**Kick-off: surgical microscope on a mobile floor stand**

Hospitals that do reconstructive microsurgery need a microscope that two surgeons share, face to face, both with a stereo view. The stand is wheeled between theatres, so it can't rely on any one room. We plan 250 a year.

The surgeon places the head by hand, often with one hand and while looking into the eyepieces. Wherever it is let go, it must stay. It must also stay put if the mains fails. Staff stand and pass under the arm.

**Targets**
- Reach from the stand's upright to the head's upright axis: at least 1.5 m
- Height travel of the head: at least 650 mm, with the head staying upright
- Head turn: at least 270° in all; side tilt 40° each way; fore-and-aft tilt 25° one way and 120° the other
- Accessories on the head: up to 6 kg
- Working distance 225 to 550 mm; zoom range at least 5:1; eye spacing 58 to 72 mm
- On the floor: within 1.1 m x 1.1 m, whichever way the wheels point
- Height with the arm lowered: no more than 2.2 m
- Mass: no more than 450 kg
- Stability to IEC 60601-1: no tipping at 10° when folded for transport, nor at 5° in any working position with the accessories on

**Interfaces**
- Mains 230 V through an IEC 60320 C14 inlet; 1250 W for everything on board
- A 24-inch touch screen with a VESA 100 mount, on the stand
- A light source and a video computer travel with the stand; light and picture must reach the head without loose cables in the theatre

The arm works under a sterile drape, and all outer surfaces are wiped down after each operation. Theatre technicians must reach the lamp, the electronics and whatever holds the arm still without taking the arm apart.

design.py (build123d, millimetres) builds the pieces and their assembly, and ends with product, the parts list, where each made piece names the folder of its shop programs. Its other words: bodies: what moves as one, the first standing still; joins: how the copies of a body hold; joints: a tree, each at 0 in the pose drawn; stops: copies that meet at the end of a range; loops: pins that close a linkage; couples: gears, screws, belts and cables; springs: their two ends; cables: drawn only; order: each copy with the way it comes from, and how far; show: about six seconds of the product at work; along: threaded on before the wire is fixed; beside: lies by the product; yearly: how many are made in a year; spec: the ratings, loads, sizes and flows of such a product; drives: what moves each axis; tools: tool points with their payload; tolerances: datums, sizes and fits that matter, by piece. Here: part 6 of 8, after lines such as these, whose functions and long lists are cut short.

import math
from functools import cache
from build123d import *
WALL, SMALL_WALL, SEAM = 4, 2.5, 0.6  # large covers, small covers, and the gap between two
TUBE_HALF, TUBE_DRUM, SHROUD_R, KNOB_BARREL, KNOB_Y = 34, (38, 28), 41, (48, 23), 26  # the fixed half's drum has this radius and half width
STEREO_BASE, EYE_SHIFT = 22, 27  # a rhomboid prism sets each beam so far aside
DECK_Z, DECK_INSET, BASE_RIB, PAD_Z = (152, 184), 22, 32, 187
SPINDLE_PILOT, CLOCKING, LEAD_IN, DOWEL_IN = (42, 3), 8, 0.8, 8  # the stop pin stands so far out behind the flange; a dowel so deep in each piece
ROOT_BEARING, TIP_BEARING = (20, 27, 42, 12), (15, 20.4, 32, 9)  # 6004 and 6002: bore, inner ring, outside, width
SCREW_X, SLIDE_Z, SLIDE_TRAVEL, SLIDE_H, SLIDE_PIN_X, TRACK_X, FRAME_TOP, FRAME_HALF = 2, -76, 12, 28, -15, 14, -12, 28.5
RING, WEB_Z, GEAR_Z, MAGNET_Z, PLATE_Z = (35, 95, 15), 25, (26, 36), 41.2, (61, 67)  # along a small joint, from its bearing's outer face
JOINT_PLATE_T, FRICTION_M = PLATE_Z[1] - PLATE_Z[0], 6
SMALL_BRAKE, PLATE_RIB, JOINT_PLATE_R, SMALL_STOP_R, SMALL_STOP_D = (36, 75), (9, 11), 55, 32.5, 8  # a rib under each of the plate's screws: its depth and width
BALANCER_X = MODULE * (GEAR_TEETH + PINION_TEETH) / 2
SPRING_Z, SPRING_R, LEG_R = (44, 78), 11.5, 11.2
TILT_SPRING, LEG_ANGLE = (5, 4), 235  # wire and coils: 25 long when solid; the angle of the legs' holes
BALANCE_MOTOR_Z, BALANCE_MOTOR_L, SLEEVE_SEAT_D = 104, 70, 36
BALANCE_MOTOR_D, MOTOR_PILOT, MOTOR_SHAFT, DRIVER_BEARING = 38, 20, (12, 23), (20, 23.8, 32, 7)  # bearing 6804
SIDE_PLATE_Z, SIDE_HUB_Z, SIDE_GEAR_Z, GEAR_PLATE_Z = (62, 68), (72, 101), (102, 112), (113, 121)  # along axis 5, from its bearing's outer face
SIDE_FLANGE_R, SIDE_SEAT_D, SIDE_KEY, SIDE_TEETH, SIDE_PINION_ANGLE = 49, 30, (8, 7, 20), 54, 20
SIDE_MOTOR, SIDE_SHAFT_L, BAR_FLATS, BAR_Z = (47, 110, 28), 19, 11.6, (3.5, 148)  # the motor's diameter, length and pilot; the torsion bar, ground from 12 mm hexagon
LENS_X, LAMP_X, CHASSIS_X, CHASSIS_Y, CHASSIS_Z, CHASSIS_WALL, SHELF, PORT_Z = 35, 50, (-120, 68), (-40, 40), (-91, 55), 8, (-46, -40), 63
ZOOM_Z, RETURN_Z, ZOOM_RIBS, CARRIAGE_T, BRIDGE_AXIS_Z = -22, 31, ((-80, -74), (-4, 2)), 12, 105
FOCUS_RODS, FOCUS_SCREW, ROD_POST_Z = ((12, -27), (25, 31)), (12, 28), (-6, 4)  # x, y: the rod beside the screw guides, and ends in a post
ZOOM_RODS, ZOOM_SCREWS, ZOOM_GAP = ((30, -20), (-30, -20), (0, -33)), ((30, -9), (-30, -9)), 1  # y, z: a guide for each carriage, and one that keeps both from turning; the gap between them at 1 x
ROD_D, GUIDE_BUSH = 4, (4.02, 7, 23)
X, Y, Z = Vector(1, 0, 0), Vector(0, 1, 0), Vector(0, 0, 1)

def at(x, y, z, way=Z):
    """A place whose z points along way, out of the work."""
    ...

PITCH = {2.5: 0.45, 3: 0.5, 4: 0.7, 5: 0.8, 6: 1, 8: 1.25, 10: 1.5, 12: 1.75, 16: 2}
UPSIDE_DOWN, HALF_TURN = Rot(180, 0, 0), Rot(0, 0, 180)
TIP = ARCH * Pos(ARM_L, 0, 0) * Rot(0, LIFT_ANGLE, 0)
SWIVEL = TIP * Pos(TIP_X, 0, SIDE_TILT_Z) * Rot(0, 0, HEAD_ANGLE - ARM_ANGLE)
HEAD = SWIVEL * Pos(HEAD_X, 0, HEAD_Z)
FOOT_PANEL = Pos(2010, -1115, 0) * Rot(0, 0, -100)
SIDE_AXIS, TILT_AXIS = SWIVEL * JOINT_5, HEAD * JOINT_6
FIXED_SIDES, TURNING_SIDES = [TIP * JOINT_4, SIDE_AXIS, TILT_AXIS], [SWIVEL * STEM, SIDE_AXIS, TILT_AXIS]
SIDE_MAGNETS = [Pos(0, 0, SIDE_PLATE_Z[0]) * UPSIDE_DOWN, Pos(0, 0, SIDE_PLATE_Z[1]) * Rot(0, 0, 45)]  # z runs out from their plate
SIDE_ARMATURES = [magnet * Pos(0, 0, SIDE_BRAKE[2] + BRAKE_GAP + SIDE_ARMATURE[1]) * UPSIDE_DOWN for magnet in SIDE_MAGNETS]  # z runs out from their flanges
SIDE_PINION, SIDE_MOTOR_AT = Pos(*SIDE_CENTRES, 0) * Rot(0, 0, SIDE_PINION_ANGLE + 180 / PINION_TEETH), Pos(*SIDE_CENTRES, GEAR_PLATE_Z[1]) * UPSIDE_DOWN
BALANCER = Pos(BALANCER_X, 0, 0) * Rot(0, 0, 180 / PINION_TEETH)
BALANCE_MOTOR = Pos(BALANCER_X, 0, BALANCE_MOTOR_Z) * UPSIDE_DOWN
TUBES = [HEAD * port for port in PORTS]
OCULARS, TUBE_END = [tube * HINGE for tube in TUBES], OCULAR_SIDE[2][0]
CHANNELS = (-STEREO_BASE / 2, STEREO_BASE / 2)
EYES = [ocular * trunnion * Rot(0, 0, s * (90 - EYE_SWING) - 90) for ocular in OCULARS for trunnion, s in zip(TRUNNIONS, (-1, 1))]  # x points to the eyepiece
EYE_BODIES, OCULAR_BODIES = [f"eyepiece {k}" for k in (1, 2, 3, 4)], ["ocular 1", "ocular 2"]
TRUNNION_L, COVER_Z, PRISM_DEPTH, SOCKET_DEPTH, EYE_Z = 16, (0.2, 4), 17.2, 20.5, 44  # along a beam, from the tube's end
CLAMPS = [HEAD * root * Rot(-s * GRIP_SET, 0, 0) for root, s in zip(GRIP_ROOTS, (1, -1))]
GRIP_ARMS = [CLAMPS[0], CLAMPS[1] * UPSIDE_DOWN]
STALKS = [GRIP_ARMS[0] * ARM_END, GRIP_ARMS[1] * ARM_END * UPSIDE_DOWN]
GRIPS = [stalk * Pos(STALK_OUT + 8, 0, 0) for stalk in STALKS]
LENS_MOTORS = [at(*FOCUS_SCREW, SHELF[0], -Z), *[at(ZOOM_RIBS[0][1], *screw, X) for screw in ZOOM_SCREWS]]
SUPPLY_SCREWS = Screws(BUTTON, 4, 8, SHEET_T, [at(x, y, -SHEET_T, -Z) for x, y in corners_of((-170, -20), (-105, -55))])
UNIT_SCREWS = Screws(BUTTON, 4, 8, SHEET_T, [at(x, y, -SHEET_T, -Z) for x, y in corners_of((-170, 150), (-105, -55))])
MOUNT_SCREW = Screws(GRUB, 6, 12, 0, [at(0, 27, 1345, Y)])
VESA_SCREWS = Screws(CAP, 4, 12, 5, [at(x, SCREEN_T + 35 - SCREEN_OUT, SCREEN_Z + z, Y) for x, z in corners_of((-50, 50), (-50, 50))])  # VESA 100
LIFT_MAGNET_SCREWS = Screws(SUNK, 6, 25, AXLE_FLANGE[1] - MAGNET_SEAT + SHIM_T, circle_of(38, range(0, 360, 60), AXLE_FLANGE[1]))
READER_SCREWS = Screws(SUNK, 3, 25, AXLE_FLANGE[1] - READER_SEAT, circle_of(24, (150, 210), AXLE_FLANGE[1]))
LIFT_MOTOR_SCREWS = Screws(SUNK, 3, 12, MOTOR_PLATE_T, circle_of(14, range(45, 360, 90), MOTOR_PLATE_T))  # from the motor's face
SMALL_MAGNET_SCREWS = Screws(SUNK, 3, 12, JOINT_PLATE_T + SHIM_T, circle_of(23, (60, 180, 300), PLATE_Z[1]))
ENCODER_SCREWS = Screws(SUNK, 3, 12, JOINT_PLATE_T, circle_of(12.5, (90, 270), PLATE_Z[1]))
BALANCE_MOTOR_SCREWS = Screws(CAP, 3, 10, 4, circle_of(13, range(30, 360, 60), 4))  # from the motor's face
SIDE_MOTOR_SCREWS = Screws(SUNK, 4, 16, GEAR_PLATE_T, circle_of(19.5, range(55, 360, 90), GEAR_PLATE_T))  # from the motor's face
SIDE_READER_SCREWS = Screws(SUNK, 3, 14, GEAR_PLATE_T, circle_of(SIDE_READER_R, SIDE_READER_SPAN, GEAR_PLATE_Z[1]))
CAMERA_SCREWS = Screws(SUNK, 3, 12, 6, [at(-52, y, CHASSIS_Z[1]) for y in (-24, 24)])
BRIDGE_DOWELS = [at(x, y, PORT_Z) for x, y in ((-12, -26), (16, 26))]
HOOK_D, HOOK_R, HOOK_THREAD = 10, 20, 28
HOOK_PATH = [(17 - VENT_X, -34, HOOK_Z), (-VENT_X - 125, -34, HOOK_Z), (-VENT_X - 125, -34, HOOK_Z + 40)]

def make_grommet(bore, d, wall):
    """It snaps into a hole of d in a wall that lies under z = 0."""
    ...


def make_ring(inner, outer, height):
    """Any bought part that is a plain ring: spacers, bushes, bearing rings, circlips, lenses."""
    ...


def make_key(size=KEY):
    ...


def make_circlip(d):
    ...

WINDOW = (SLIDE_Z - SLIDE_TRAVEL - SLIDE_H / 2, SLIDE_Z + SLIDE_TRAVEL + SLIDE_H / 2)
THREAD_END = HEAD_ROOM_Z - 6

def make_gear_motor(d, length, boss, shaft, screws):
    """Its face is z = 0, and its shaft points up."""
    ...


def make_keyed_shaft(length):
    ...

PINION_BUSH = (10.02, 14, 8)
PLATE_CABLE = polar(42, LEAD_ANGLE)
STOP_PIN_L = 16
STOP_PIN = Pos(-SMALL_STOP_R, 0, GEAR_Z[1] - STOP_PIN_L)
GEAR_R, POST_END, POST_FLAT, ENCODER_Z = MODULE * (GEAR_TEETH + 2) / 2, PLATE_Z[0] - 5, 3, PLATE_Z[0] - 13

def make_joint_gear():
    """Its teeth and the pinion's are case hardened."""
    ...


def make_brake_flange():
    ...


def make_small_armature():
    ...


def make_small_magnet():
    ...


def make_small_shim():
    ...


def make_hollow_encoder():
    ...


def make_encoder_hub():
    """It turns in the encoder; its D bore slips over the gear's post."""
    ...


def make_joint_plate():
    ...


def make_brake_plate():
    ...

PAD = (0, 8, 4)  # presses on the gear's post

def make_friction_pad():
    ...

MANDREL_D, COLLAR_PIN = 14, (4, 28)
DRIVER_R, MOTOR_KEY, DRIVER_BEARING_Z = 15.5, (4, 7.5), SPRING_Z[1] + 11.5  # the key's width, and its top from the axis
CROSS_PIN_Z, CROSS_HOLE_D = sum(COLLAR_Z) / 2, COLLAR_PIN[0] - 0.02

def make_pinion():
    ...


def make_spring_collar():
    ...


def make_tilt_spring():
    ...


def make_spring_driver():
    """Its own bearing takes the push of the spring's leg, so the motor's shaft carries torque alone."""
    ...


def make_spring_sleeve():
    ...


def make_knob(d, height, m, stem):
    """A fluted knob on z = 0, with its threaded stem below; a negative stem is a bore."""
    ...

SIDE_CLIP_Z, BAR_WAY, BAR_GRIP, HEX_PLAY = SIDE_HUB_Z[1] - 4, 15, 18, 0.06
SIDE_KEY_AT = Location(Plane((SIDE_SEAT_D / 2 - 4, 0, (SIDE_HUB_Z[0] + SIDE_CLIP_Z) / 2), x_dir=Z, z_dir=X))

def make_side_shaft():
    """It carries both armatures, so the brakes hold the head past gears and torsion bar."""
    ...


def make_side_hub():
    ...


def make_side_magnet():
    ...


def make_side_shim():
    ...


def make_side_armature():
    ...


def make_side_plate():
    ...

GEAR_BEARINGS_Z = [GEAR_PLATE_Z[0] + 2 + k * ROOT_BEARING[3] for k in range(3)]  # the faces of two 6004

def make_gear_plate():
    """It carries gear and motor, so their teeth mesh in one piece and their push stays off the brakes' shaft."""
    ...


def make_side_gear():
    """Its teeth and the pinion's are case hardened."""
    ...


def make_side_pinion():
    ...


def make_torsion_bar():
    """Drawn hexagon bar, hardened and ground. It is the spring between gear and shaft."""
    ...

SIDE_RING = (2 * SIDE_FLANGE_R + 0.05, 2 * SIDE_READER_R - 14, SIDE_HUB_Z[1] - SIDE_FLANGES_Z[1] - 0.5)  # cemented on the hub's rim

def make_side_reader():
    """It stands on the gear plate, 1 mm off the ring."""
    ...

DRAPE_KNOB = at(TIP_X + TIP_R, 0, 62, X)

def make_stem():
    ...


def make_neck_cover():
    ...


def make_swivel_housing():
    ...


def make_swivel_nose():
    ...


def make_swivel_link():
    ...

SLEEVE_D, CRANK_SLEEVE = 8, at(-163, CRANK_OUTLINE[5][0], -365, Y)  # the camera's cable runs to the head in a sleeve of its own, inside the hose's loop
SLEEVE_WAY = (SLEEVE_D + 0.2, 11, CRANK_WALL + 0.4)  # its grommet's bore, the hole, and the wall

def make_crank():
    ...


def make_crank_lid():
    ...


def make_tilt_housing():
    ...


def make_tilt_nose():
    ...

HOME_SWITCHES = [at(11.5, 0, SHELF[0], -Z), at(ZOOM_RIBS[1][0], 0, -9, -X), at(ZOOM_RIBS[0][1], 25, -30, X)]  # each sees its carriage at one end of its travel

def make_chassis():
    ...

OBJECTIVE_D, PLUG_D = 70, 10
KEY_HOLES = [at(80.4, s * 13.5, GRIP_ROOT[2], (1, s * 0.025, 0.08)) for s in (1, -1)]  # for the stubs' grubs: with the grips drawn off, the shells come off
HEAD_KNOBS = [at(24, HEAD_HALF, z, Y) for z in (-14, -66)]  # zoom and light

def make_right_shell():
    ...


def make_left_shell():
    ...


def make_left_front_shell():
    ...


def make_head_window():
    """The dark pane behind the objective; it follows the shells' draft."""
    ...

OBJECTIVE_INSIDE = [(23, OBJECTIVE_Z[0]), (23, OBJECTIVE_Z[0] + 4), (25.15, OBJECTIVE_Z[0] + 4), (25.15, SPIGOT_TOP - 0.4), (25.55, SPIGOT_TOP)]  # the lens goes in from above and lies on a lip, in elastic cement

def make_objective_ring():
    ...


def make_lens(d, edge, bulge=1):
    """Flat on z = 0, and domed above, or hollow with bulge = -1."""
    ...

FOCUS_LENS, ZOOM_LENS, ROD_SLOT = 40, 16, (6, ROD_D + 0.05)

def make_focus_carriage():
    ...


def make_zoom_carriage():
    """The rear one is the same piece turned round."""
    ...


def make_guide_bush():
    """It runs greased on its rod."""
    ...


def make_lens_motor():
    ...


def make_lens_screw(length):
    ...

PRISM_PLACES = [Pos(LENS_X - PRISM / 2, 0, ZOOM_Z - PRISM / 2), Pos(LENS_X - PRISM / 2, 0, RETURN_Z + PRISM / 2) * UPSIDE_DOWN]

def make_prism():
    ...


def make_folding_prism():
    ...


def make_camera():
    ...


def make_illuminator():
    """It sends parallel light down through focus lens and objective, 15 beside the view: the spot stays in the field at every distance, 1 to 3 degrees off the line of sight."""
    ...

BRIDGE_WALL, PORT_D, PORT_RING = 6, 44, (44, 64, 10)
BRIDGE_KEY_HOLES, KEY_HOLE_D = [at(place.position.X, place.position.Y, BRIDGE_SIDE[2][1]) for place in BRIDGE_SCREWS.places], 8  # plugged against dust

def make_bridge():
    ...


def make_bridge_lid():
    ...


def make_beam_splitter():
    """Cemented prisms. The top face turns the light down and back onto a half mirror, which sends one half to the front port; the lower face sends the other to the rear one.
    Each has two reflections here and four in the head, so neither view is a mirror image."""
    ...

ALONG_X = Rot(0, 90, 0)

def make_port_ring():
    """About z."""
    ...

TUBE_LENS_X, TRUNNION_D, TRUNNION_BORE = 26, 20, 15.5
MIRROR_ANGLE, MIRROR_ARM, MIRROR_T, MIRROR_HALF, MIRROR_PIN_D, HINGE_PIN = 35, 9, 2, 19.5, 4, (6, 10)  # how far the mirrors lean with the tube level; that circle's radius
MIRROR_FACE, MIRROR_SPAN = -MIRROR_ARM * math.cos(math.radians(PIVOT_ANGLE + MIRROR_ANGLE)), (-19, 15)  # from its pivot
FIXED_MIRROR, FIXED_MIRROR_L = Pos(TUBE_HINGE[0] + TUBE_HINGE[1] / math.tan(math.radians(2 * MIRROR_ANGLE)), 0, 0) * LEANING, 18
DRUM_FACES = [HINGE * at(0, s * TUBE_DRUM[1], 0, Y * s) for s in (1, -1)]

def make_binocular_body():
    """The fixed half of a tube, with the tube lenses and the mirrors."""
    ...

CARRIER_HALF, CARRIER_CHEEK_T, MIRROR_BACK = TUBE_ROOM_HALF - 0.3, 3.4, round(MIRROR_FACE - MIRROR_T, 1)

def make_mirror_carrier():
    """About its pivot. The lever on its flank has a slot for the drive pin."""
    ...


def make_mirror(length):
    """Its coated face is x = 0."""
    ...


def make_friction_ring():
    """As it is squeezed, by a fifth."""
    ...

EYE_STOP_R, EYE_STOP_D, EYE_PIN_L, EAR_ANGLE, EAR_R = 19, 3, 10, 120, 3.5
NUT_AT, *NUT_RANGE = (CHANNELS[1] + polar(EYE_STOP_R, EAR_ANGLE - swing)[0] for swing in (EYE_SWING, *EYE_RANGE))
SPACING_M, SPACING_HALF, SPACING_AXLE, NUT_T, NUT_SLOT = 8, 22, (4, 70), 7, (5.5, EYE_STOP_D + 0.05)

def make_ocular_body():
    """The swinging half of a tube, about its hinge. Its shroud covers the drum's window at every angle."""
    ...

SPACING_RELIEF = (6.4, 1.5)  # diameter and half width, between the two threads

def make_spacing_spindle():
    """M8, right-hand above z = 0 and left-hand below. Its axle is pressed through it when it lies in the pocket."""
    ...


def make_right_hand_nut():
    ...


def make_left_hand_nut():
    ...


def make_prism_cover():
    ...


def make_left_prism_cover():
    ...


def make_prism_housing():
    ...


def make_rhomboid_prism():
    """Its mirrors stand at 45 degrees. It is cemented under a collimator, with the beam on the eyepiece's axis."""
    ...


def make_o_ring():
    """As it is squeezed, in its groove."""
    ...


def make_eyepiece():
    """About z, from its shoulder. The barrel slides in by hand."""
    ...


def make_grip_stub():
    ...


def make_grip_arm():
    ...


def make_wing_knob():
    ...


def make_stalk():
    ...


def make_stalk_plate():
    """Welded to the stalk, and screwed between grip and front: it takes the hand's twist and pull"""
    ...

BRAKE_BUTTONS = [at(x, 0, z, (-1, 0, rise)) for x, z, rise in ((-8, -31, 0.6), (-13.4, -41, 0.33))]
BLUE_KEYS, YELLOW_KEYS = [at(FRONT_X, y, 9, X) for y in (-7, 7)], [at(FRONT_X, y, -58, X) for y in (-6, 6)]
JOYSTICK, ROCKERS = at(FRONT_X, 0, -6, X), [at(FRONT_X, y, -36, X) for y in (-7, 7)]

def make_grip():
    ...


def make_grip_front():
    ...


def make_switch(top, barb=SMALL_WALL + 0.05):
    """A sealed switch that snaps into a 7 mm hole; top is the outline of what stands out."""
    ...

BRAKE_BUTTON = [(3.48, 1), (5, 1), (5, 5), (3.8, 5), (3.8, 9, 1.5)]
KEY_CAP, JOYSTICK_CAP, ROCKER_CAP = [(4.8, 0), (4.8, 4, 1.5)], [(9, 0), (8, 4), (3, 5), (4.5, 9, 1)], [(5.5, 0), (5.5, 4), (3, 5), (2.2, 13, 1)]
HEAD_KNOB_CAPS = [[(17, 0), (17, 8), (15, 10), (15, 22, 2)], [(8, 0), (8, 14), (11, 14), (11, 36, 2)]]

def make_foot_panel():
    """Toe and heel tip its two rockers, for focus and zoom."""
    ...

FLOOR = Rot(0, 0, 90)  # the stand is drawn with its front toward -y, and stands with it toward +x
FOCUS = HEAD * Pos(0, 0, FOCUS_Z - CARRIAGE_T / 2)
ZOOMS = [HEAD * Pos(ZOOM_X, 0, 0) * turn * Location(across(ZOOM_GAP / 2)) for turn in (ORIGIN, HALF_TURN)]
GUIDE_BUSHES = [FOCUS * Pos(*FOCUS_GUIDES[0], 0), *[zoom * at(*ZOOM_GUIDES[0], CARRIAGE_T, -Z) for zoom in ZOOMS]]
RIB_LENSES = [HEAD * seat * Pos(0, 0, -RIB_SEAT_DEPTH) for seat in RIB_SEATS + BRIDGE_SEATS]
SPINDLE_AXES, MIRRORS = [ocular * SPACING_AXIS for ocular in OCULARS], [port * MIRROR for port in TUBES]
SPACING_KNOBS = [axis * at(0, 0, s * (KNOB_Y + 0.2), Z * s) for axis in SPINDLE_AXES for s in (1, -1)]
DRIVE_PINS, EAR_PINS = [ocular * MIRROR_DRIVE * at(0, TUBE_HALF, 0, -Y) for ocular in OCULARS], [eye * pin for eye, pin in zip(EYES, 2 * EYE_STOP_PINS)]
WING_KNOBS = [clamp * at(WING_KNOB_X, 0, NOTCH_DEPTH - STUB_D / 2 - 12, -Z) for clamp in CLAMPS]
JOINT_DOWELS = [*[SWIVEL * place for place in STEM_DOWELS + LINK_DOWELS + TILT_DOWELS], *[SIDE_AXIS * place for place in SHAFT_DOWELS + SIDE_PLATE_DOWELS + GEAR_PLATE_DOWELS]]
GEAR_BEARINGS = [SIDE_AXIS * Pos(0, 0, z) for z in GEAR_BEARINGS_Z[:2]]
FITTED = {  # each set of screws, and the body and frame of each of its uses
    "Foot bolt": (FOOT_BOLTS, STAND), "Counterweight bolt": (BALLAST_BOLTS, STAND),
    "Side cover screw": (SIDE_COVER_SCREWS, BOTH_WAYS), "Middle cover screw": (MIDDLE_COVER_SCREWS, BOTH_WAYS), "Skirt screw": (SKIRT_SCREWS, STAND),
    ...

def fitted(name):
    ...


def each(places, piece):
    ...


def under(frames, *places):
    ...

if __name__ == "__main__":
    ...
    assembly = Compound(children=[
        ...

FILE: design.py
        FLOOR * TURNING_SIDES[0] * make_brake_flange(),  # Brake flange-1
        FLOOR * TILT_AXIS * make_joint_gear(),  # Joint gear-1
        *each(under(TURNING_SIDES, STOP_PIN), make_ring(0, SMALL_STOP_D, STOP_PIN_L)),  # Small stop pin
        *each(TURNING_SIDES[::2], make_small_armature()),  # Small armature
        *each(FIXED_SIDES[::2], make_small_magnet()),  # Small magnet
        *each(FIXED_SIDES[::2], make_small_shim()),  # Small shim
        FLOOR * FIXED_SIDES[0] * make_brake_plate(),  # Brake plate-1
        FLOOR * SIDE_AXIS * make_side_shaft(),  # Side shaft-1
        FLOOR * SIDE_AXIS * SIDE_KEY_AT * make_key(SIDE_KEY),  # Side key-1
        FLOOR * SIDE_AXIS * make_side_hub(),  # Side hub-1
        FLOOR * SIDE_AXIS * Pos(0, 0, SIDE_CLIP_Z + 0.05) * make_circlip(SIDE_SEAT_D),  # Side hub circlip-1
        *each(under([SIDE_AXIS], *SIDE_MAGNETS), make_side_magnet()),  # Side magnet
        *each(under([SIDE_AXIS], *SIDE_MAGNETS), make_side_shim()),  # Side shim
        *each(under([SIDE_AXIS], *SIDE_ARMATURES), make_side_armature()),  # Side armature
        FLOOR * SIDE_AXIS * make_side_plate(),  # Side plate-1
        FLOOR * SIDE_AXIS * make_gear_plate(),  # Gear plate-1
        *each(GEAR_BEARINGS, make_ring(ROOT_BEARING[0], ROOT_BEARING[1], ROOT_BEARING[3])),  # Gear bearing inner ring
        *each(GEAR_BEARINGS, make_ring(ROOT_BEARING[1] + 0.1, *ROOT_BEARING[2:])),  # Gear bearing outer ring
        FLOOR * SIDE_AXIS * make_side_gear(),  # Side gear-1
        FLOOR * SIDE_AXIS * Pos(0, 0, GEAR_BEARINGS_Z[2] + 0.05) * make_circlip(ROOT_BEARING[0]),  # Gear circlip-1
        FLOOR * SIDE_AXIS * make_torsion_bar(),  # Torsion bar-1
        FLOOR * SIDE_AXIS * SIDE_PINION * make_side_pinion(),  # Side pinion-1
        FLOOR * SIDE_AXIS * SIDE_MOTOR_AT * make_gear_motor(*SIDE_MOTOR, MOTOR_SHAFT[0], SIDE_MOTOR_SCREWS),  # Side motor-1
        FLOOR * SIDE_AXIS * SIDE_PINION * Pos(0, 0, GEAR_PLATE_Z[1]) * UPSIDE_DOWN * make_keyed_shaft(SIDE_SHAFT_L),  # Side motor shaft-1
        FLOOR * SIDE_AXIS * Pos(0, 0, SIDE_HUB_Z[1] - SIDE_RING[2]) * make_ring(*SIDE_RING),  # Side encoder ring-1
        FLOOR * SIDE_AXIS * make_side_reader(),  # Side encoder reader-1
        FLOOR * TILT_AXIS * make_joint_plate(),  # Joint plate-1
        FLOOR * TILT_AXIS * Pos(*PLATE_CABLE, PLATE_Z[0]) * make_ring(6.4, 8.1, JOINT_PLATE_T),  # Cable bush-1
        FLOOR * TILT_AXIS * make_hollow_encoder(),  # Joint encoder-1
        FLOOR * TILT_AXIS * make_encoder_hub(),  # Encoder hub-1
        FLOOR * TILT_AXIS * Pos(0, 0, POST_END) * make_friction_pad(),  # Friction pad-1

        FLOOR * TILT_AXIS * Pos(BALANCER_X, 0, WEB_Z - PINION_BUSH[2]) * make_ring(*PINION_BUSH),  # Pinion bush-1
        FLOOR * TILT_AXIS * BALANCER * make_pinion(),  # Pinion-1
        FLOOR * TILT_AXIS * BALANCER * make_spring_collar(),  # Spring collar-1
        FLOOR * TILT_AXIS * BALANCER * at(0, -COLLAR_PIN[1] / 2, CROSS_PIN_Z, Y) * make_ring(0, *COLLAR_PIN),  # Collar pin-1
        FLOOR * TILT_AXIS * BALANCER * make_tilt_spring(),  # Tilt spring-1
        FLOOR * TILT_AXIS * Pos(BALANCER_X, 0, 0) * make_spring_driver(),  # Spring driver-1
        FLOOR * TILT_AXIS * Pos(BALANCER_X, 0, DRIVER_BEARING_Z) * make_ring(*DRIVER_BEARING[:2], DRIVER_BEARING[3]),  # Driver bearing inner ring-1
        FLOOR * TILT_AXIS * Pos(BALANCER_X, 0, DRIVER_BEARING_Z) * make_ring(DRIVER_BEARING[1] + 0.1, *DRIVER_BEARING[2:]),  # Driver bearing outer ring-1
        FLOOR * TILT_AXIS * Pos(BALANCER_X, 0, 0) * make_spring_sleeve(),  # Spring sleeve-1
        FLOOR * TILT_AXIS * BALANCE_MOTOR * make_gear_motor(BALANCE_MOTOR_D, BALANCE_MOTOR_L, MOTOR_PILOT, MOTOR_SHAFT[0], BALANCE_MOTOR_SCREWS),  # Tilt motor-1
        FLOOR * TILT_AXIS * BALANCE_MOTOR * make_keyed_shaft(MOTOR_SHAFT[1]),  # Tilt motor shaft-1
        FLOOR * TILT_AXIS * Pos(0, 0, PLATE_Z[1] + 1) * make_knob(56, 19, FRICTION_M, PLATE_Z[1] + 1 - POST_END - PAD[2]),  # Friction knob-1
        FLOOR * TIP * DRAPE_KNOB * make_knob(24, 15, 6, 8),  # Small knob-1
        FLOOR * SWIVEL * make_stem(),  # Stem-1
        *each(under(JOINT_DOWELS, Pos(0, 0, -DOWEL_IN)), make_ring(0, 6, 2 * DOWEL_IN)),  # Joint dowel
        *each([SWIVEL, SWIVEL * HALF_TURN], make_neck_cover()),  # Neck cover
        FLOOR * SWIVEL * make_swivel_housing(),  # Swivel housing-1
        FLOOR * SWIVEL * make_swivel_nose(),  # Swivel nose-1
        FLOOR * SWIVEL * make_swivel_link(),  # Swivel link-1
        FLOOR * SWIVEL * make_crank(),  # Crank-1
        FLOOR * SWIVEL * make_crank_lid(),  # Crank lid-1
        FLOOR * SWIVEL * CRANK_SLEEVE * make_grommet(*SLEEVE_WAY),  # Sleeve grommet-1
        FLOOR * HEAD * make_tilt_housing(),  # Tilt housing-1
        FLOOR * HEAD * make_tilt_nose(),  # Tilt nose-1
        FLOOR * HEAD * make_chassis(),  # Chassis-1
        FLOOR * HEAD * make_left_shell(),  # Left shell-1
        FLOOR * HEAD * make_left_front_shell(),  # Left front shell-1
        FLOOR * HEAD * make_right_shell(),  # Right shell-1
        *each(under([HEAD], *KEY_HOLES), make_grommet(0, PLUG_D, SMALL_WALL + 0.1)),  # Shell plug
        FLOOR * HEAD * make_head_window(),  # Head window-1
        FLOOR * HEAD * HEAD_KNOBS[0] * make_switch(HEAD_KNOB_CAPS[0]),  # Zoom knob-1
        FLOOR * HEAD * HEAD_KNOBS[1] * make_switch(HEAD_KNOB_CAPS[1]),  # Light knob-1
        FLOOR * HEAD * Pos(LENS_X, 0, 0) * make_objective_ring(),  # Objective ring-1
        FLOOR * HEAD * Pos(LENS_X, 0, OBJECTIVE_INSIDE[1][1]) * make_lens(50, 8, -1),  # Objective lens-1
        FLOOR * FOCUS * make_focus_carriage(),  # Focus carriage-1
        FLOOR * FOCUS * Pos(LENS_X, 0, 2) * make_lens(FOCUS_LENS, 6),  # Focus lens-1
        *each(ZOOMS, make_zoom_carriage()),  # Zoom carriage
        *each(under(ZOOMS, *[Pos(y, ZOOM_Z, 2) for y in CHANNELS]), make_lens(ZOOM_LENS, 6, -1)),  # Zoom lens
        *each(RIB_LENSES[:4], make_lens(ZOOM_LENS, 3.5)),  # Fixed zoom lens
        *each(RIB_LENSES[4:], make_lens(ZOOM_LENS, 3.5)),  # Relay lens
        *each(under(TUBES, *[at(TUBE_LENS_X, y, 0, -X) for y in CHANNELS]), make_lens(ZOOM_LENS, 4)),  # Tube lens
        FLOOR * HEAD * Pos(*FOCUS_RODS[0], CHASSIS_Z[0] + 1) * make_ring(0, ROD_D, 50),  # Focus rod-1
        FLOOR * HEAD * Pos(*FOCUS_RODS[1], CHASSIS_Z[0] + 1) * make_ring(0, ROD_D, 90),  # Focus guide rod-1
        *each(GUIDE_BUSHES, make_guide_bush()),  # Guide bush
        *each([HEAD * at(ZOOM_RIBS[0][0] + 1, y, z, X) for y, z in ZOOM_RODS], make_ring(0, ROD_D, 80)),  # Zoom rod
        *each(under([HEAD], *LENS_MOTORS), make_lens_motor()),  # Lens motor
        FLOOR * HEAD * LENS_MOTORS[0] * make_lens_screw(34),  # Focus screw-1
        *each(under([HEAD], *LENS_MOTORS[1:]), make_lens_screw(67)),  # Zoom screw
        *each(under(under([HEAD], *HOME_SWITCHES), Pos(0, 0, -22.2)), make_ring(0, 3, 22)),  # Home switch
        *each(under([HEAD], *PRISM_PLACES), make_prism()),  # Prism
        FLOOR * HEAD * make_folding_prism(),  # Folding prism-1
        FLOOR * HEAD * make_camera(),  # Camera-1
        FLOOR * HEAD * make_illuminator(),  # Illuminator-1
        FLOOR * HEAD * make_bridge(),  # Bridge-1
        FLOOR * HEAD * make_bridge_lid(),  # Bridge lid-1
        *each(under(under([HEAD], *BRIDGE_DOWELS), Pos(0, 0, -DOWEL_IN)), make_ring(0, 4, 2 * DOWEL_IN)),  # Bridge dowel
        *each(under([HEAD], *BRIDGE_KEY_HOLES), make_grommet(0, KEY_HOLE_D, BRIDGE_WALL)),  # Bridge plug
        FLOOR * HEAD * make_beam_splitter(),  # Beam splitter-1
        *each(under(TUBES, ALONG_X), make_port_ring()),  # Port ring
        *each(TUBES, make_binocular_body()),  # Binocular body
        *each(under(TUBES, FIXED_MIRROR), make_mirror(FIXED_MIRROR_L)),  # Fixed mirror
        *each(MIRRORS, make_mirror_carrier()),  # Mirror carrier
        *each(under(MIRRORS, Pos(MIRROR_BACK + MIRROR_T, 0, sum(MIRROR_SPAN) / 2) * HALF_TURN), make_mirror(MIRROR_SPAN[1] - MIRROR_SPAN[0])),  # Hinge mirror
        *each(under(MIRRORS, at(0, -27.5, 0, Y)), make_ring(0, MIRROR_PIN_D, 55)),  # Mirror pivot
        *each(under(TUBES, *DRUM_FACES), make_friction_ring()),  # Hinge O-ring
        *each(OCULARS, make_ocular_body()),  # Ocular body
        *each(under(OCULARS, *[at(0, s * TUBE_HALF, 0, Y * -s) for s in (1, -1)]), make_ring(0, *HINGE_PIN)),  # Tube hinge pin
        *each(DRIVE_PINS, make_ring(0, MIRROR_PIN_D, 14)),  # Mirror drive pin
        *each(SPINDLE_AXES, make_spacing_spindle()),  # Spacing spindle
        *each(under(SPINDLE_AXES, Pos(0, 0, -SPACING_AXLE[1] / 2)), make_ring(0, *SPACING_AXLE)),  # Spacing axle
        *each(under(SPINDLE_AXES, Pos(0, 0, NUT_AT)), make_right_hand_nut()),  # Right-hand nut
        *each(under(SPINDLE_AXES, Pos(0, 0, -NUT_AT)), make_left_hand_nut()),  # Left-hand nut
        *each(SPACING_KNOBS, make_knob(24, 15, SPACING_AXLE[0] - 0.05, -9)),  # Spacing knob
        *each(EYES[1::2], make_prism_cover()),  # Prism cover
        *each(EYES[::2], make_left_prism_cover()),  # Left prism cover
        *each(EYES, make_o_ring()),  # Trunnion O-ring
        *each(EAR_PINS, make_ring(0, EYE_STOP_D, EYE_PIN_L)),  # Spacing stop pin
        *each(EYES, make_prism_housing()),  # Prism housing
        *each(EYES, make_rhomboid_prism()),  # Rhomboid prism
        *each(under(EYES, Pos(EYE_SHIFT, 0, EYE_Z)), make_eyepiece()),  # Eyepiece
        *each(under(CLAMPS, ALONG_X), make_grip_stub()),  # Grip stub
        *each(GRIP_ARMS, make_grip_arm()),  # Grip arm
        *each(WING_KNOBS, make_wing_knob()),  # Wing knob
        *each(under(STALKS, ALONG_X), make_stalk()),  # Stalk
        *each(GRIPS, make_stalk_plate()),  # Stalk plate
        *each(GRIPS, make_grip()),  # Grip
        *each(GRIPS, make_grip_front()),  # Grip front
        *each(under(GRIPS, *BRAKE_BUTTONS), make_switch(BRAKE_BUTTON, 3)),  # Brake button
        *each(under(GRIPS, *BLUE_KEYS), make_switch(KEY_CAP)),  # Blue key
        *each(under(GRIPS, *YELLOW_KEYS), make_switch(KEY_CAP)),  # Yellow key
        *each(under(GRIPS, *ROCKERS), make_switch(ROCKER_CAP)),  # Rocker
        *each(under(GRIPS, JOYSTICK), make_switch(JOYSTICK_CAP)),  # Joystick
        FLOOR * FOOT_PANEL * make_foot_panel(),  # Foot panel-1
        *fitted("Foot bolt"),  # Foot bolt
        *fitted("Counterweight bolt"),  # Counterweight bolt
        *fitted("Side cover screw"),  # Side cover screw
        *fitted("Middle cover screw"),  # Middle cover screw
        *fitted("Skirt screw"),  # Skirt screw
        *fitted("Shelf screw"),  # Shelf screw
        *fitted("Vent screw"),  # Vent screw
        *fitted("Fan screw"),  # Fan screw
        *fitted("Supply screw"),  # Supply screw
        *fitted("Unit screw"),  # Unit screw
        *fitted("Earth screw"),  # Earth screw
        *fitted("Brake board screw"),  # Brake board screw
        *fitted("Lower panel screw"),  # Lower panel screw
        *fitted("Upper panel screw"),  # Upper panel screw
        *fitted("Rear panel screw"),  # Rear panel screw
        *fitted("Inlet screw"),  # Inlet screw
        *fitted("Rail screw"),  # Rail screw
        *fitted("Post screw"),  # Post screw
        *fitted("Tower cap screw"),  # Tower cap screw
        *fitted("Collar bolt"),  # Collar bolt
        *fitted("Mount screw"),  # Mount screw
        *fitted("VESA screw"),  # VESA screw
        *fitted("Spindle bolt"),  # Spindle bolt
        *fitted("Large magnet screw"),  # Large magnet screw
        *fitted("Large armature screw"),  # Large armature screw
        *fitted("Top cover screw"),  # Top cover screw
        *fitted("Bottom cover screw"),  # Bottom cover screw
        *fitted("Axle screw"),  # Axle screw
        *fitted("Reader screw"),  # Reader screw
        *fitted("Lift magnet screw"),  # Lift magnet screw
        *fitted("Lift armature screw"),  # Lift armature screw
        *fitted("Left hood screw"),  # Left hood screw
        *fitted("Right hood screw"),  # Right hood screw
        *fitted("Motor board screw"),  # Motor board screw
        *fitted("Encoder ring screw"),  # Encoder ring screw
        *fitted("Frame screw"),  # Frame screw
        *fitted("Motor plate screw"),  # Motor plate screw
        *fitted("Lift motor screw"),  # Lift motor screw
        *fitted("Lead screw grub"),  # Lead screw grub
        *fitted("Roof screw"),  # Roof screw
        *fitted("Stay screw"),  # Stay screw
        *fitted("Outer ring screw"),  # Outer ring screw
        *fitted("Inner ring screw"),  # Inner ring screw
        *fitted("Small armature screw"),  # Small armature screw
        *fitted("Small magnet screw"),  # Small magnet screw
        *fitted("Plate screw"),  # Plate screw
        *fitted("Encoder screw"),  # Encoder screw
        *fitted("Balance motor screw"),  # Balance motor screw
        *fitted("Driver grub"),  # Driver grub
        *fitted("Side magnet screw"),  # Side magnet screw
        *fitted("Side armature screw"),  # Side armature screw
        *fitted("Side plate screw"),  # Side plate screw
        *fitted("Gear plate screw"),  # Gear plate screw
        *fitted("Side reader screw"),  # Side reader screw
        *fitted("Side motor screw"),  # Side motor screw
        *fitted("Shaft grub"),  # Shaft grub
        *fitted("Gear grub"),  # Gear grub
        *fitted("Pinion grub"),  # Pinion grub
        *fitted("Tip cap screw"),  # Tip cap screw
        *fitted("Stem screw"),  # Stem screw
        *fitted("Neck screw"),  # Neck screw
        *fitted("Swivel nose screw"),  # Swivel nose screw
        *fitted("Crank bolt"),  # Crank bolt
        *fitted("Tilt bolt"),  # Tilt bolt
        *fitted("Crank lid screw"),  # Crank lid screw
        *fitted("Tilt nose screw"),  # Tilt nose screw
        *fitted("Right shell screw"),  # Right shell screw
        *fitted("Left shell screw"),  # Left shell screw
        *fitted("Front shell screw"),  # Front shell screw
        *fitted("Objective screw"),  # Objective screw
        *fitted("Illuminator screw"),  # Illuminator screw
        *fitted("Camera screw"),  # Camera screw
        *fitted("Lens motor grub"),  # Lens motor grub
        *fitted("Bridge screw"),  # Bridge screw
        *fitted("Bridge lid screw"),  # Bridge lid screw
        *fitted("Port ring screw"),  # Port ring screw
        *fitted("Port grub"),  # Port grub
        *fitted("Prism housing screw"),  # Prism housing screw
        *fitted("Stalk grub"),  # Stalk grub
        *fitted("Grip screw"),  # Grip screw
        *fitted("Grip board screw"),  # Grip board screw
        *fitted("Far motor grub"),  # Far motor grub
        *fitted("Tip axle screw"),  # Tip axle screw
        *fitted("Optics board screw"),  # Optics board screw
        *fitted("Stub grub"),  # Stub grub
        *fitted("Stalk screw"),  # Stalk screw
        *fitted("Prism cover screw"),  # Prism cover screw
        *fitted("Eyepiece grub"),  # Eyepiece grub
    ])


# ---------------------------------------------------------------- the product
def spot(frame, x=0, y=0, z=0):
    return [round(v, 3) for v in (FLOOR * frame * Pos(x, y, z)).position]


def way(frame, x=0, y=0, z=1):
    return [round(v, 6) for v in (FLOOR * frame * Pos(x, y, z)).position - (FLOOR * frame).position]


def copies(name, *numbers):
    return [f"{name}-{k}" for k in numbers]


def first(*names):
    return [f"{name}-1" for name in names]


def nth(k, *names):
    return [f"{name}-{k}" for name in names]


def run(name, count, k=0):
    """The k-th run of so many copies."""
    return copies(name, *range(k * count + 1, (k + 1) * count + 1))


def bought(what, material, grams, finishes, **more):
    """One unit as sold: the finish of each of its pieces, which share its mass."""
    return {name: {"bought": what, "material": material, "finish": finish, "grams": round(grams / len(finishes), 1), **more} for name, finish in finishes.items()}


def thread(male, d, start, end, pitch=None):
    return {"male": male, "d": d, "pitch": pitch or PITCH[d], "from": list(start), "to": list(end)}


WHITE, SHELL, DARK, BLACK = "#f1f2f3 paint", "#f1f2f3 plastic", "#1b1c1e plastic", "#17181a paint"
ALLOY, CAST_ALLOY, MILD, TOUGH, STAINLESS, PLASTIC = "aluminium 6061-T6", "aluminium A356", "mild steel S235", "alloy steel 42CrMo4", "stainless steel 303", "PC-ABS V0"
CASE_STEEL, WELDABLE = "case-hardening steel 16MnCr5", "stainless steel 304"
MADE = [
    ("cast iron", "dark grey paint", ["Base"]), (PLASTIC, DARK, ["Skirt", "Grip", "Grip front"]),
    (PLASTIC, SHELL, ["Base side cover", "Base middle cover", "Lower panel", "Upper panel", "Rear panel", "Tower cap", "Carrier top cover", "Carrier bottom cover", "Left hood", "Right hood",
                      "Arch roof", "Tip cap", "Neck cover", "Swivel nose", "Tilt nose", "Left shell", "Left front shell", "Right shell"]),
    (MILD, "grey paint", ["Column tube", "Column foot", "Column head"]),
    (MILD, "zinc steel", ["Shelf", "Levelling link", "Motor plate", "Brake hub", "Balance frame", "Counterweight", "Side plate", "Side hub"]),
    (MILD, BLACK, ["Rail", "Rail foot"]), (ALLOY, BLACK, ["Vent strip"]), (STAINLESS, "stainless steel", ["Screen post", "Tip axle", "Spacing spindle"]),
    (WELDABLE, "stainless steel", ["Cable hook", "Large shim", "Lift shim", "Small shim", "Side shim", "Stalk", "Stalk plate"]),
    (TOUGH, "blackened steel", ["Spindle", "Root axle", "Shoulder pin", "Tip pin", "Spring pin", "Lead screw", "Spring collar", "Spring driver", "Grip stub", "Side shaft", "Torsion bar"]),
    (CASE_STEEL, "blackened steel", ["Joint gear", "Pinion", "Side gear", "Side pinion"]),
    (CAST_ALLOY, "aluminium", ["Carrier", "Yoke"]), (CAST_ALLOY, BLACK, ["Chassis", "Grip arm"]),
    (CAST_ALLOY, WHITE, ["Arch", "Tip housing", "Swivel housing", "Swivel link", "Crank", "Tilt housing", "Bridge", "Binocular body", "Ocular body"]),
    (ALLOY, WHITE, ["Collar", "Crank lid", "Bridge lid", "Joint plate", "Prism housing"]),
    (ALLOY, "anodised aluminium", ["Stem", "Link stay", "Tip spacer", "Brake plate", "Brake flange", "Gear plate", "Spring sleeve", "Prism cover", "Left prism cover"]),
    (ALLOY, "black anodised aluminium", ["Objective ring", "Port ring", "Mirror carrier"]), ("phosphor bronze", "bronze", ["Balance slide", "Friction pad", "Guide bush"]),
    ("brass C360", "brass", ["Focus carriage", "Zoom carriage", "Right-hand nut", "Left-hand nut"]), ("FR4", "green", ["Brake board", "Motor board", "Optics board", "Grip board"]),
]
PIECES = {name: {"folder": name.lower().replace(" ", "_").replace("-", "_"), "material": material, "finish": finish} for material, finish, names in MADE for name in names}
PIECES["Lead screw"]["threads"] = [thread(True, 12, (0, 0, WINDOW[0] + 0.5), (0, 0, THREAD_END))]
PIECES["Balance slide"]["threads"] = [thread(False, 12, (SCREW_X, 0, -SLIDE_H / 2), (SCREW_X, 0, SLIDE_H / 2))]
PIECES["Spacing spindle"]["threads"] = [thread(True, SPACING_M, (0, 0, s * SPACING_RELIEF[1]), (0, 0, s * SPACING_HALF)) for s in (1, -1)]
for hand in ("Right", "Left"):
    PIECES[f"{hand}-hand nut"]["threads"] = [thread(False, SPACING_M, (0, 0, -NUT_T / 2), (0, 0, NUT_T / 2))]
PIECES["Cable hook"]["threads"] = [thread(True, HOOK_D, HOOK_PATH[0], Vector(HOOK_PATH[0]) - X * HOOK_THREAD)]
PIECES |= {name: screws.bought for name, (screws, uses) in FITTED.items()}
PIECES |= {name: {"bought": what} for name, what in {
    "Hook nut": "ISO4032 M10", "Skirt washer": "ISO7089 M6", "Large stop pin": "ISO2338 12x32", "Small stop pin": "ISO2338 8x16", "Mount stop pin": "ISO2338 5x16",
    "Collar dowel": "ISO2338 8x16", "Joint dowel": "ISO2338 6x16", "Bridge dowel": "ISO2338 4x16", "Spacing stop pin": "ISO2338 3x10",
    "Mirror pivot": "ISO2338 4x55", "Mirror drive pin": "ISO2338 4x14", "Tube hinge pin": "ISO2338 6x10", "Spacing axle": "ISO2338 4x70",
    "Collar pin": "ISO2338 4x28", "Frame dowel": "ISO2338 10x28", "Focus rod": "ISO2338 4x50", "Focus guide rod": "ISO2338 4x90", "Zoom rod": "ISO2338 4x80",
    "Gear bearing inner ring": "BEARING 6004", "Gear bearing outer ring": "BEARING 6004", "Tip bearing inner ring": "BEARING 6002", "Tip bearing outer ring": "BEARING 6002",
    "Driver bearing inner ring": "BEARING 6804", "Driver bearing outer ring": "BEARING 6804"}.items()}
CASTOR, MOUNT = "twin wheel castor 125 mm, M16 stem, 200 kg", "monitor mount with friction swivel and tilt, VESA 100"
BIG_BRAKE_NAME, LIFT_BRAKE_NAME, SIDE_BRAKE_NAME, SMALL_BRAKE_NAME = (f"permanent-magnet brake {torque} N m, 24 V {watts} W" for torque, watts in ((100, 24), (170, 32), (50, 20), (15, 14)))
LIFT_MOTOR_NAME = "planetary gear motor 36 mm, 24 V, 60 rpm, 3 N m, with multi-turn absolute encoder"
SIDE_MOTOR_NAME, TILT_MOTOR_NAME = (f"planetary gear motor {size} mm, 24 V, {rpm} rpm, {torque} N m, keyed 12 mm shaft{more}, with multi-turn absolute encoder"
                                    for size, rpm, torque, more in ((47, 30, 22, " for 2.5 kN across"), (38, 60, 4, "")))
TAPER_NAME, GAS_NAME = "taper roller bearing 32012, 60 x 95 x 23", "gas spring with eyes 14/28, stroke 100, length 450, 2400 N"
LENS_MOTOR_NAME = "micro gear motor 12 mm, 24 V, 360 rpm, 0.03 N m, with two-channel encoder and M3 lead screw"
RING_ENCODER_NAME, SIDE_ENCODER_NAME = (f"absolute magnetic ring encoder {size} mm, 5 V" for size in (62, 104))
ROOT_BEARING_NAME = "deep groove ball bearing 6004-2Z-NR with snap ring, 20 x 42 x 12"
JOINT_ENCODER_NAME = "absolute hollow-shaft encoder 33 mm, 8 mm D bore, 5 V"

for what, material, grams, finishes, more in [
    (CASTOR, "steel", 150, {"Castor stem": "zinc steel"}, {"threads": [thread(True, 16, (0, 0, DECK_Z[0]), (0, 0, DECK_Z[0] + 26))]}),
    (CASTOR, "PA6", 900, {"Castor hood": SHELL, "Castor wheels": "#55585c plastic"}, {}), (CASTOR, "PA6", 60, {"Castor cap": SHELL, "Castor pedal": "#55585c plastic"}, {}),
    ("fan 120 x 25, 24 V 8 W, 190 m3/h, 100 Pa", "PBT-GF30", 180, {"Fan frame": DARK, "Fan rotor": DARK}, {}),
    ("medical power supply 24 V 500 W, enclosed", "aluminium", 1300, {"Power supply": "aluminium"}, {"threads": SUPPLY_SCREWS.threads(6)}),
    ("medical computer with video recorder and foot panel receiver, 230 V 250 W", "steel", 9000, {"Computer": "grey paint"}, {"threads": UNIT_SCREWS.threads(6)}),
    ("xenon light source with motor dimmer, shutter and automatic lamp change, serial control, 230 V 400 W", "steel", 8000, {"Light source": "grey paint"}, {"threads": UNIT_SCREWS.threads(6)}),
    ("IEC C14 inlet with switch and fuse, 250 V 10 A", "PA6", 30, {"Mains inlet": DARK}, {}), ("nylon spacer 3.2 x 6 x 6", "PA6", 0.2, {"Board spacer": "white plastic"}, {}),
    ("IEC C13 locking plug with moulded cord grip, 250 V 10 A", "PVC", 30, {"Mains plug": DARK}, {}), ("ring lug M5 for 4 mm2", "copper", 1.2, {"Earth lug": "zinc steel"}, {}),
    ("toothed lock washer DIN 6798 A 5.3", "spring steel", 0.3, {"Earth lock washer": "zinc steel"}, {}), ("cable bush for an 8 mm hole", "PA6", 0.1, {"Cable bush": DARK}, {}),
    ("snap-in grommet for a 25 mm hole", "PA6", 1.6, {"Column grommet": DARK}, {}), ("snap-in grommet for a 24 mm hole", "PA6", 1.2, {"Shelf grommet": DARK}, {}),
    ("snap-in grommet for an 11 mm hole", "PA6", 0.4, {"Sleeve grommet": DARK}, {}),
    ("snap-in cord grip for 7 mm cable and a 12 mm hole", "PA6", 0.8, {"Cable clamp": SHELL}, {}), ("self-adhesive stand-off cable clamp, 15 mm", "PA6", 1.2, {"Harness clamp": SHELL}, {}),
    ("slit cable gland insert with collar, for a 25 mm hole and five cables", "rubber EPDM", 8, {"Yoke cable gland": "black rubber"}, {}),
    ("slit cable gland insert for a 28 mm hole and four cables", "rubber EPDM", 10, {"Stem cable gland": "black rubber"}, {}),
    (MOUNT, "aluminium", 400, {"Mount socket": WHITE}, {"threads": MOUNT_SCREW.threads(12)}), (MOUNT, "aluminium", 1600, {"Mount knuckle": WHITE, "Mount bracket": WHITE}, {}),
    ("medical touch screen 24 inch, 24 V 50 W", "ABS", 6500, {"Screen": SHELL}, {"threads": VESA_SCREWS.threads(10)}),
    ("medical touch screen 24 inch, 24 V 50 W", "glass", 1500, {"Screen glass": "#0b0c0e paint"}, {}),
    ("parallel key DIN 6885 A 14 x 9 x 28", "steel", 25, {"Key": "steel"}, {}), (TAPER_NAME, "bearing steel", 440, {"Bearing cone": "steel"}, {}), (TAPER_NAME, "bearing steel", 150, {"Bearing cup": "steel"}, {}),
    ("lock nut KM12, M60 x 2, with locking insert", "steel", 170, {"Lock nut": "steel"}, {"threads": [thread(False, 60, (0, 0, 0), (0, 0, 11), 2)]}),
    ("shaft circlip DIN 471 45 x 1.75", "spring steel", 8, {"Hub circlip": "blackened steel"}, {"flexible": True}),
    ("shaft circlip DIN 471 16 x 1", "spring steel", 0.8, {"Link circlip": "blackened steel"}, {"flexible": True}),
    ("shaft circlip DIN 471 10 x 1", "spring steel", 0.4, {"Spring circlip": "blackened steel"}, {"flexible": True}),
    (BIG_BRAKE_NAME, "steel", 2100, {"Large magnet": "zinc steel"}, {}), (BIG_BRAKE_NAME, "steel", 600, {"Large armature": "steel"}, {}),
    (LIFT_BRAKE_NAME, "steel", 3150, {"Lift magnet": "zinc steel"}, {"threads": LIFT_MAGNET_SCREWS.threads(11)}), (LIFT_BRAKE_NAME, "steel", 910, {"Lift armature": "steel"}, {}),
    ("shim washer 20 x 26 x 0.5", "spring steel", 0.8, {"Bearing shim": "steel"}, {}),
    (ROOT_BEARING_NAME, "bearing steel", 22, {"Root bearing inner ring": "steel"}, {}), (ROOT_BEARING_NAME, "bearing steel", 49, {"Root bearing outer ring": "steel"}, {}),
    ("load-measuring pin 10 mm, 10 kN, with built-in amplifier, 5 V", "stainless steel", 42, {"Load pin": "stainless steel"}, {}),
    (SMALL_BRAKE_NAME, "steel", 480, {"Small magnet": "zinc steel"}, {"threads": SMALL_MAGNET_SCREWS.threads(9)}), (SMALL_BRAKE_NAME, "steel", 130, {"Small armature": "steel"}, {}),
    (SIDE_BRAKE_NAME, "steel", 1050, {"Side magnet": "zinc steel"}, {}), (SIDE_BRAKE_NAME, "steel", 240, {"Side armature": "steel"}, {}),
    ("parallel key DIN 6885 A 8 x 7 x 20", "steel", 8, {"Side key": "steel"}, {}),
    ("shaft circlip DIN 471 30 x 1.5", "spring steel", 3.3, {"Side hub circlip": "blackened steel"}, {"flexible": True}),
    ("shaft circlip DIN 471 20 x 1.2", "spring steel", 1.3, {"Gear circlip": "blackened steel"}, {"flexible": True}),
    (SIDE_ENCODER_NAME, "steel", 30, {"Side encoder ring": "blackened steel"}, {}), (SIDE_ENCODER_NAME, "PBT-GF30", 8, {"Side encoder reader": DARK}, {"threads": SIDE_READER_SCREWS.threads(7)}),
    (RING_ENCODER_NAME, "aluminium", 60, {"Encoder ring": "blackened steel"}, {}), (RING_ENCODER_NAME, "PBT-GF30", 15, {"Encoder reader": DARK}, {"threads": READER_SCREWS.threads(7)}),
    (JOINT_ENCODER_NAME, "PBT-GF30", 17, {"Joint encoder": DARK}, {"threads": ENCODER_SCREWS.threads(7)}), (JOINT_ENCODER_NAME, "PBT-GF30", 3, {"Encoder hub": DARK}, {}),
    (GAS_NAME, "steel", 580, {"Gas spring tube": BLACK}, {}), (GAS_NAME, "steel", 230, {"Gas spring rod": "chrome"}, {}),
    ("sintered bronze bush 16 x 20 x 6", "bronze", 5, {"Link bush": "bronze"}, {}), ("sintered bronze bush 10 x 14 x 8", "bronze", 4.2, {"Pinion bush": "bronze"}, {}),
    (LIFT_MOTOR_NAME, "steel", 420, {"Lift motor": "steel"}, {"threads": LIFT_MOTOR_SCREWS.threads(7)}), (LIFT_MOTOR_NAME, "steel", 10, {"Lift motor shaft": "steel"}, {}),
    (SIDE_MOTOR_NAME, "steel", 1100, {"Side motor": "steel"}, {"threads": SIDE_MOTOR_SCREWS.threads(9)}), (SIDE_MOTOR_NAME, "steel", 24, {"Side motor shaft": "steel"}, {}),
    (TILT_MOTOR_NAME, "steel", 420, {"Tilt motor": "steel"}, {"threads": BALANCE_MOTOR_SCREWS.threads(7)}), (TILT_MOTOR_NAME, "steel", 28, {"Tilt motor shaft": "steel"}, {}),
    ("needle thrust bearing AXK 1226 with two washers, 12 x 26 x 4", "bearing steel", 10, {"Thrust bearing": "steel"}, {}),
    ("snap-in blanking cap for a 140 mm hole", "PP", 26, {"Hatch cap": SHELL}, {}),
    (LENS_MOTOR_NAME, "steel", 14, {"Lens motor": "steel"}, {}), (LENS_MOTOR_NAME, "steel", 2, {"Focus screw": "steel"}, {"threads": [thread(True, 3, (0, 0, 0), (0, 0, 34))]}),
    (LENS_MOTOR_NAME, "steel", 4, {"Zoom screw": "steel"}, {"threads": [thread(True, 3, (0, 0, 0), (0, 0, 67))]}),
    ("crossed roller bearing 35 x 95 x 15, plain holes in both rings", "bearing steel", 620, {"Roller ring outer": "steel", "Roller ring inner": "steel"}, {}),
    (f"torsion spring, SiCr wire {TILT_SPRING[0]} x {2 * SPRING_R + TILT_SPRING[0]:g}, {TILT_SPRING[1]} coils, axial legs", "spring steel", 48, {"Tilt spring": "steel"}, {}),
    ("fluted knob 56 mm with M6 stem", "PA6", 45, {"Friction knob": DARK}, {"threads": [thread(True, FRICTION_M, (0, 0, 0), (0, 0, -8))]}),
    ("fluted knob 24 mm with M6 stem", "PA6", 9, {"Small knob": DARK}, {"threads": [thread(True, 6, (0, 0, 0), (0, 0, -8))]}),
    ("wing knob 48 mm with M6 stem and dog point", "PA6", 14, {"Wing knob": DARK}, {"threads": [thread(True, 6, (0, 0, 0), (0, 0, -9))]}),
    ("negative achromat 50 mm, f -115", "glass", 40, {"Objective lens": "clear"}, {}), ("achromat 40 mm, f 125", "glass", 25, {"Focus lens": "clear"}, {}),
    ("negative achromat 16 mm, f -37.5", "glass", 4, {"Zoom lens": "clear"}, {}), *[("achromat 16 mm, f 70", "glass", 3, {name: "clear"}, {}) for name in ("Fixed zoom lens", "Relay lens")],
    ("achromat 16 mm, f 170", "glass", 3, {"Tube lens": "clear"}, {}),
    ("right-angle prism 20 x 41 mm", "glass", 20, {"Prism": "clear"}, {}), ("folding prism 75 mm", "glass", 120, {"Folding prism": "clear"}, {}),
    ("beam splitter prism 50:50", "glass", 250, {"Beam splitter": "clear"}, {}), ("rhomboid prism 17 mm, 27 mm offset", "glass", 18, {"Rhomboid prism": "clear"}, {}),
    ("front-surface mirror 18 x 39 x 2", "glass", 3.5, {"Fixed mirror": "chrome"}, {}), ("front-surface mirror 34 x 39 x 2", "glass", 6.6, {"Hinge mirror": "chrome"}, {}),
    ("push-on fluted knob 24 mm for a 4 mm shaft", "PA6", 5, {"Spacing knob": DARK}, {}), ("O-ring 32 x 2.5", "rubber NBR", 0.7, {"Hinge O-ring": "black rubber"}, {}), ("O-ring 17 x 1.5", "rubber NBR", 0.1, {"Trunnion O-ring": "black rubber"}, {}),
    ("snap-in blanking plug for a 10 mm hole", "PA6", 0.6, {"Shell plug": SHELL}, {}), ("snap-in blanking plug for an 8 mm hole", "PA6", 0.6, {"Bridge plug": SHELL}, {}),
    ("self-adhesive dark pane 74 x 48 x 1", "PC", 4, {"Head window": DARK}, {}), ("inductive proximity switch 3 x 22, 24 V, NPN", "stainless steel", 1.1, {"Home switch": "steel"}, {}),
    ("snap-in rotary encoder switch 7 mm with 34 mm knob, 5 V", "PA6", 20, {"Zoom knob": DARK}, {}), ("snap-in rotary encoder switch 7 mm with 22 mm knob, 5 V", "PA6", 14, {"Light knob": DARK}, {}),
    ("snap-in connector panel with HDMI, USB, network and equipotential pin", "PA6", 90, {"Connector panel": DARK}, {}),
    ("cordless foot control panel for focus, zoom and light, with its own batteries", "ABS", 2600, {"Foot panel": SHELL}, {}),
    ("wide-field eyepiece 12.5 x, 30 mm", "aluminium", 150, {"Eyepiece": DARK}, {}),
    ("4K camera module with beam splitter, 24 V 5 W", "aluminium", 180, {"Camera": BLACK}, {"threads": CAMERA_SCREWS.threads(8)}),
    ("fibre illuminator with collimator and motor iris, 24 V 2 W, I2C", "aluminium", 110, {"Illuminator": BLACK}, {}),
    ("snap-in sealed push button 7 mm, raised, two poles, 24 V 0.1 A", "PA6", 2, {"Brake button": "#8fb42c plastic"}, {}), ("snap-in sealed key 7 mm, blue, 24 V 0.1 A", "PA6", 2, {"Blue key": "#2a6fd0 plastic"}, {}),
    ("snap-in sealed key 7 mm, yellow, 24 V 0.1 A", "PA6", 2, {"Yellow key": "#e8b020 plastic"}, {}), ("snap-in sealed rocker switch 7 mm, 24 V 0.1 A", "PA6", 3, {"Rocker": DARK}, {}),
    ("snap-in thumb joystick switch 7 mm, 24 V 0.1 A", "PA6", 4, {"Joystick": DARK}, {}),
]:
    PIECES |= bought(what, material, grams, finishes, **more)


def spindle_side(k):
    return nth(k, "Spindle", "Key", "Large stop pin", "Lock nut", "Brake hub", "Hub circlip", "Large armature") + run("Bearing cone", 2, k - 1)


BALANCE_MOTORS = [first(f"{name} motor", f"{name} motor shaft") for name in ("Side", "Tilt")]


def turning_side(k):
    return nth(k, "Roller ring inner", "Small stop pin")


def prism_cover_of(k):
    return f"{'Left prism' if k % 2 else 'Prism'} cover-{(k + 1) // 2}"


# The grips keep the notch that they are set to
BODIES = {
    "stand": first("Base"),
    **{f"castor {k}": nth(k, "Castor hood") + copies("Castor pedal", k - 2) * (k > 2) for k in (1, 2, 3, 4)},
    **{f"wheels {k}": nth(k, "Castor wheels") + run("Castor cap", 2, k - 1) for k in (1, 2, 3, 4)},
    "knuckle": first("Mount knuckle"), "screen": first("Mount bracket", "Screen", "Screen glass"),
    "carrier": first("Carrier", "Carrier top cover", "Carrier bottom cover") + run("Bearing cup", 4) + run("Large magnet", 2) + run("Large shim", 2) + run("Hatch cap", 2) + run("Harness clamp", 2),
    "shoulder": first("Yoke", "Left hood", "Right hood", "Encoder reader", "Shoulder pin", "Load pin", "Motor board", "Yoke cable gland") + spindle_side(2) + run("Lift magnet", 2) + run("Lift shim", 2) + run("Root axle", 2)
    + run("Root bearing inner ring", 2) + run("Bearing shim", 2) + run("Link circlip", 2) + first("Spring circlip") + run("Board spacer", 4, 1),
    "arch": first("Arch", "Arch roof", "Encoder ring", "Balance frame", "Motor plate", "Lift motor") + run("Lift armature", 2) + run("Root bearing outer ring", 2) + run("Frame dowel", 4)
    + run("Tip axle", 2) + run("Tip bearing inner ring", 2) + first("Tip spacer") + run("Thrust bearing", 2) + run("Harness clamp", 2, 1),
    "links": run("Levelling link", 2) + run("Link bush", 4) + run("Link stay", 2),
    "lift slide": first("Balance slide", "Spring pin") + copies("Spring circlip", 2, 3), "lift screw": first("Lead screw", "Lift motor shaft"),
    **{f"gas tube {k}": nth(k, "Gas spring tube") for k in (1, 2)}, **{f"gas rod {k}": nth(k, "Gas spring rod") for k in (1, 2)},
    "tip": first("Tip housing", "Tip cap", "Tip pin", "Roller ring outer", "Small magnet", "Small shim", "Brake plate", "Small knob") + run("Tip bearing outer ring", 2) + run("Link circlip", 2, 1),
    "swivel": first("Swivel housing", "Stem", "Stem cable gland", "Brake flange", "Small armature", "Swivel nose", "Side plate", "Gear plate", "Side motor", "Side encoder reader") + turning_side(1) + ["Roller ring outer-2"]
    + [copy for name in ("Neck cover", "Side magnet", "Side shim", "Gear bearing outer ring") for copy in run(name, 2)] + copies("Joint dowel", 1, 2, 9, 10, 11, 12),
    "crank": first("Crank", "Swivel link", "Crank lid", "Sleeve grommet", "Side shaft", "Side key", "Side hub", "Side hub circlip", "Side encoder ring", "Torsion bar", "Side gear", "Gear circlip") + turning_side(2)
    + run("Side armature", 2) + run("Gear bearing inner ring", 2) + ["Roller ring outer-3"] + nth(2, "Small magnet", "Small shim", "Motor board") + run("Board spacer", 4, 2) + copies("Joint dowel", *range(3, 9))
    + first("Tilt housing", "Tilt nose", "Friction knob", "Tilt spring", "Joint plate", "Joint encoder", "Friction pad", "Cable bush", "Pinion bush", "Spring sleeve", "Driver bearing outer ring", "Tilt motor"),
    "head": first("Chassis", "Left shell", "Left front shell", "Right shell", "Objective ring", "Objective lens", "Folding prism", "Camera", "Illuminator", "Bridge", "Bridge lid", "Beam splitter")
    + first("Head window", "Zoom knob", "Light knob") + run("Home switch", 3) + ["Joint gear-1", "Encoder hub-1", "Small armature-2", "Optics board-1", "Lens motor-3"] + turning_side(3) + run("Board spacer", 4, 3)
    + first("Focus rod", "Focus guide rod") + run("Zoom rod", 3)
    + [copy for name in ("Lens motor", "Prism", "Port ring", "Binocular body", "Fixed mirror", "Mirror pivot", "Bridge dowel", "Shell plug", "Grip stub", "Grip arm", "Wing knob", "Stalk", "Stalk plate",
                          "Grip", "Grip front", "Grip board", "Joystick") for copy in run(name, 2)]
    + [copy for name in ("Fixed zoom lens", "Relay lens", "Tube lens", "Hinge O-ring", "Bridge plug", "Brake button", "Blue key", "Yellow key", "Rocker") for copy in run(name, 4)],
    **{body: nth(k, "Ocular body", "Mirror drive pin") + run("Tube hinge pin", 2, k - 1) for k, body in enumerate(OCULAR_BODIES, 1)}, **{f"mirror {k}": nth(k, "Mirror carrier", "Hinge mirror") for k in (1, 2)},
    **{f"spacing spindle {k}": nth(k, "Spacing spindle", "Spacing axle") + run("Spacing knob", 2, k - 1) for k in (1, 2)},
    **{f"{hand.lower()} nut {k}": nth(k, f"{hand}-hand nut") for hand in ("Left", "Right") for k in (1, 2)},
    **{body: [prism_cover_of(k), *nth(k, "Trunnion O-ring", "Spacing stop pin", "Prism housing", "Rhomboid prism", "Eyepiece")] for k, body in enumerate(EYE_BODIES, 1)},
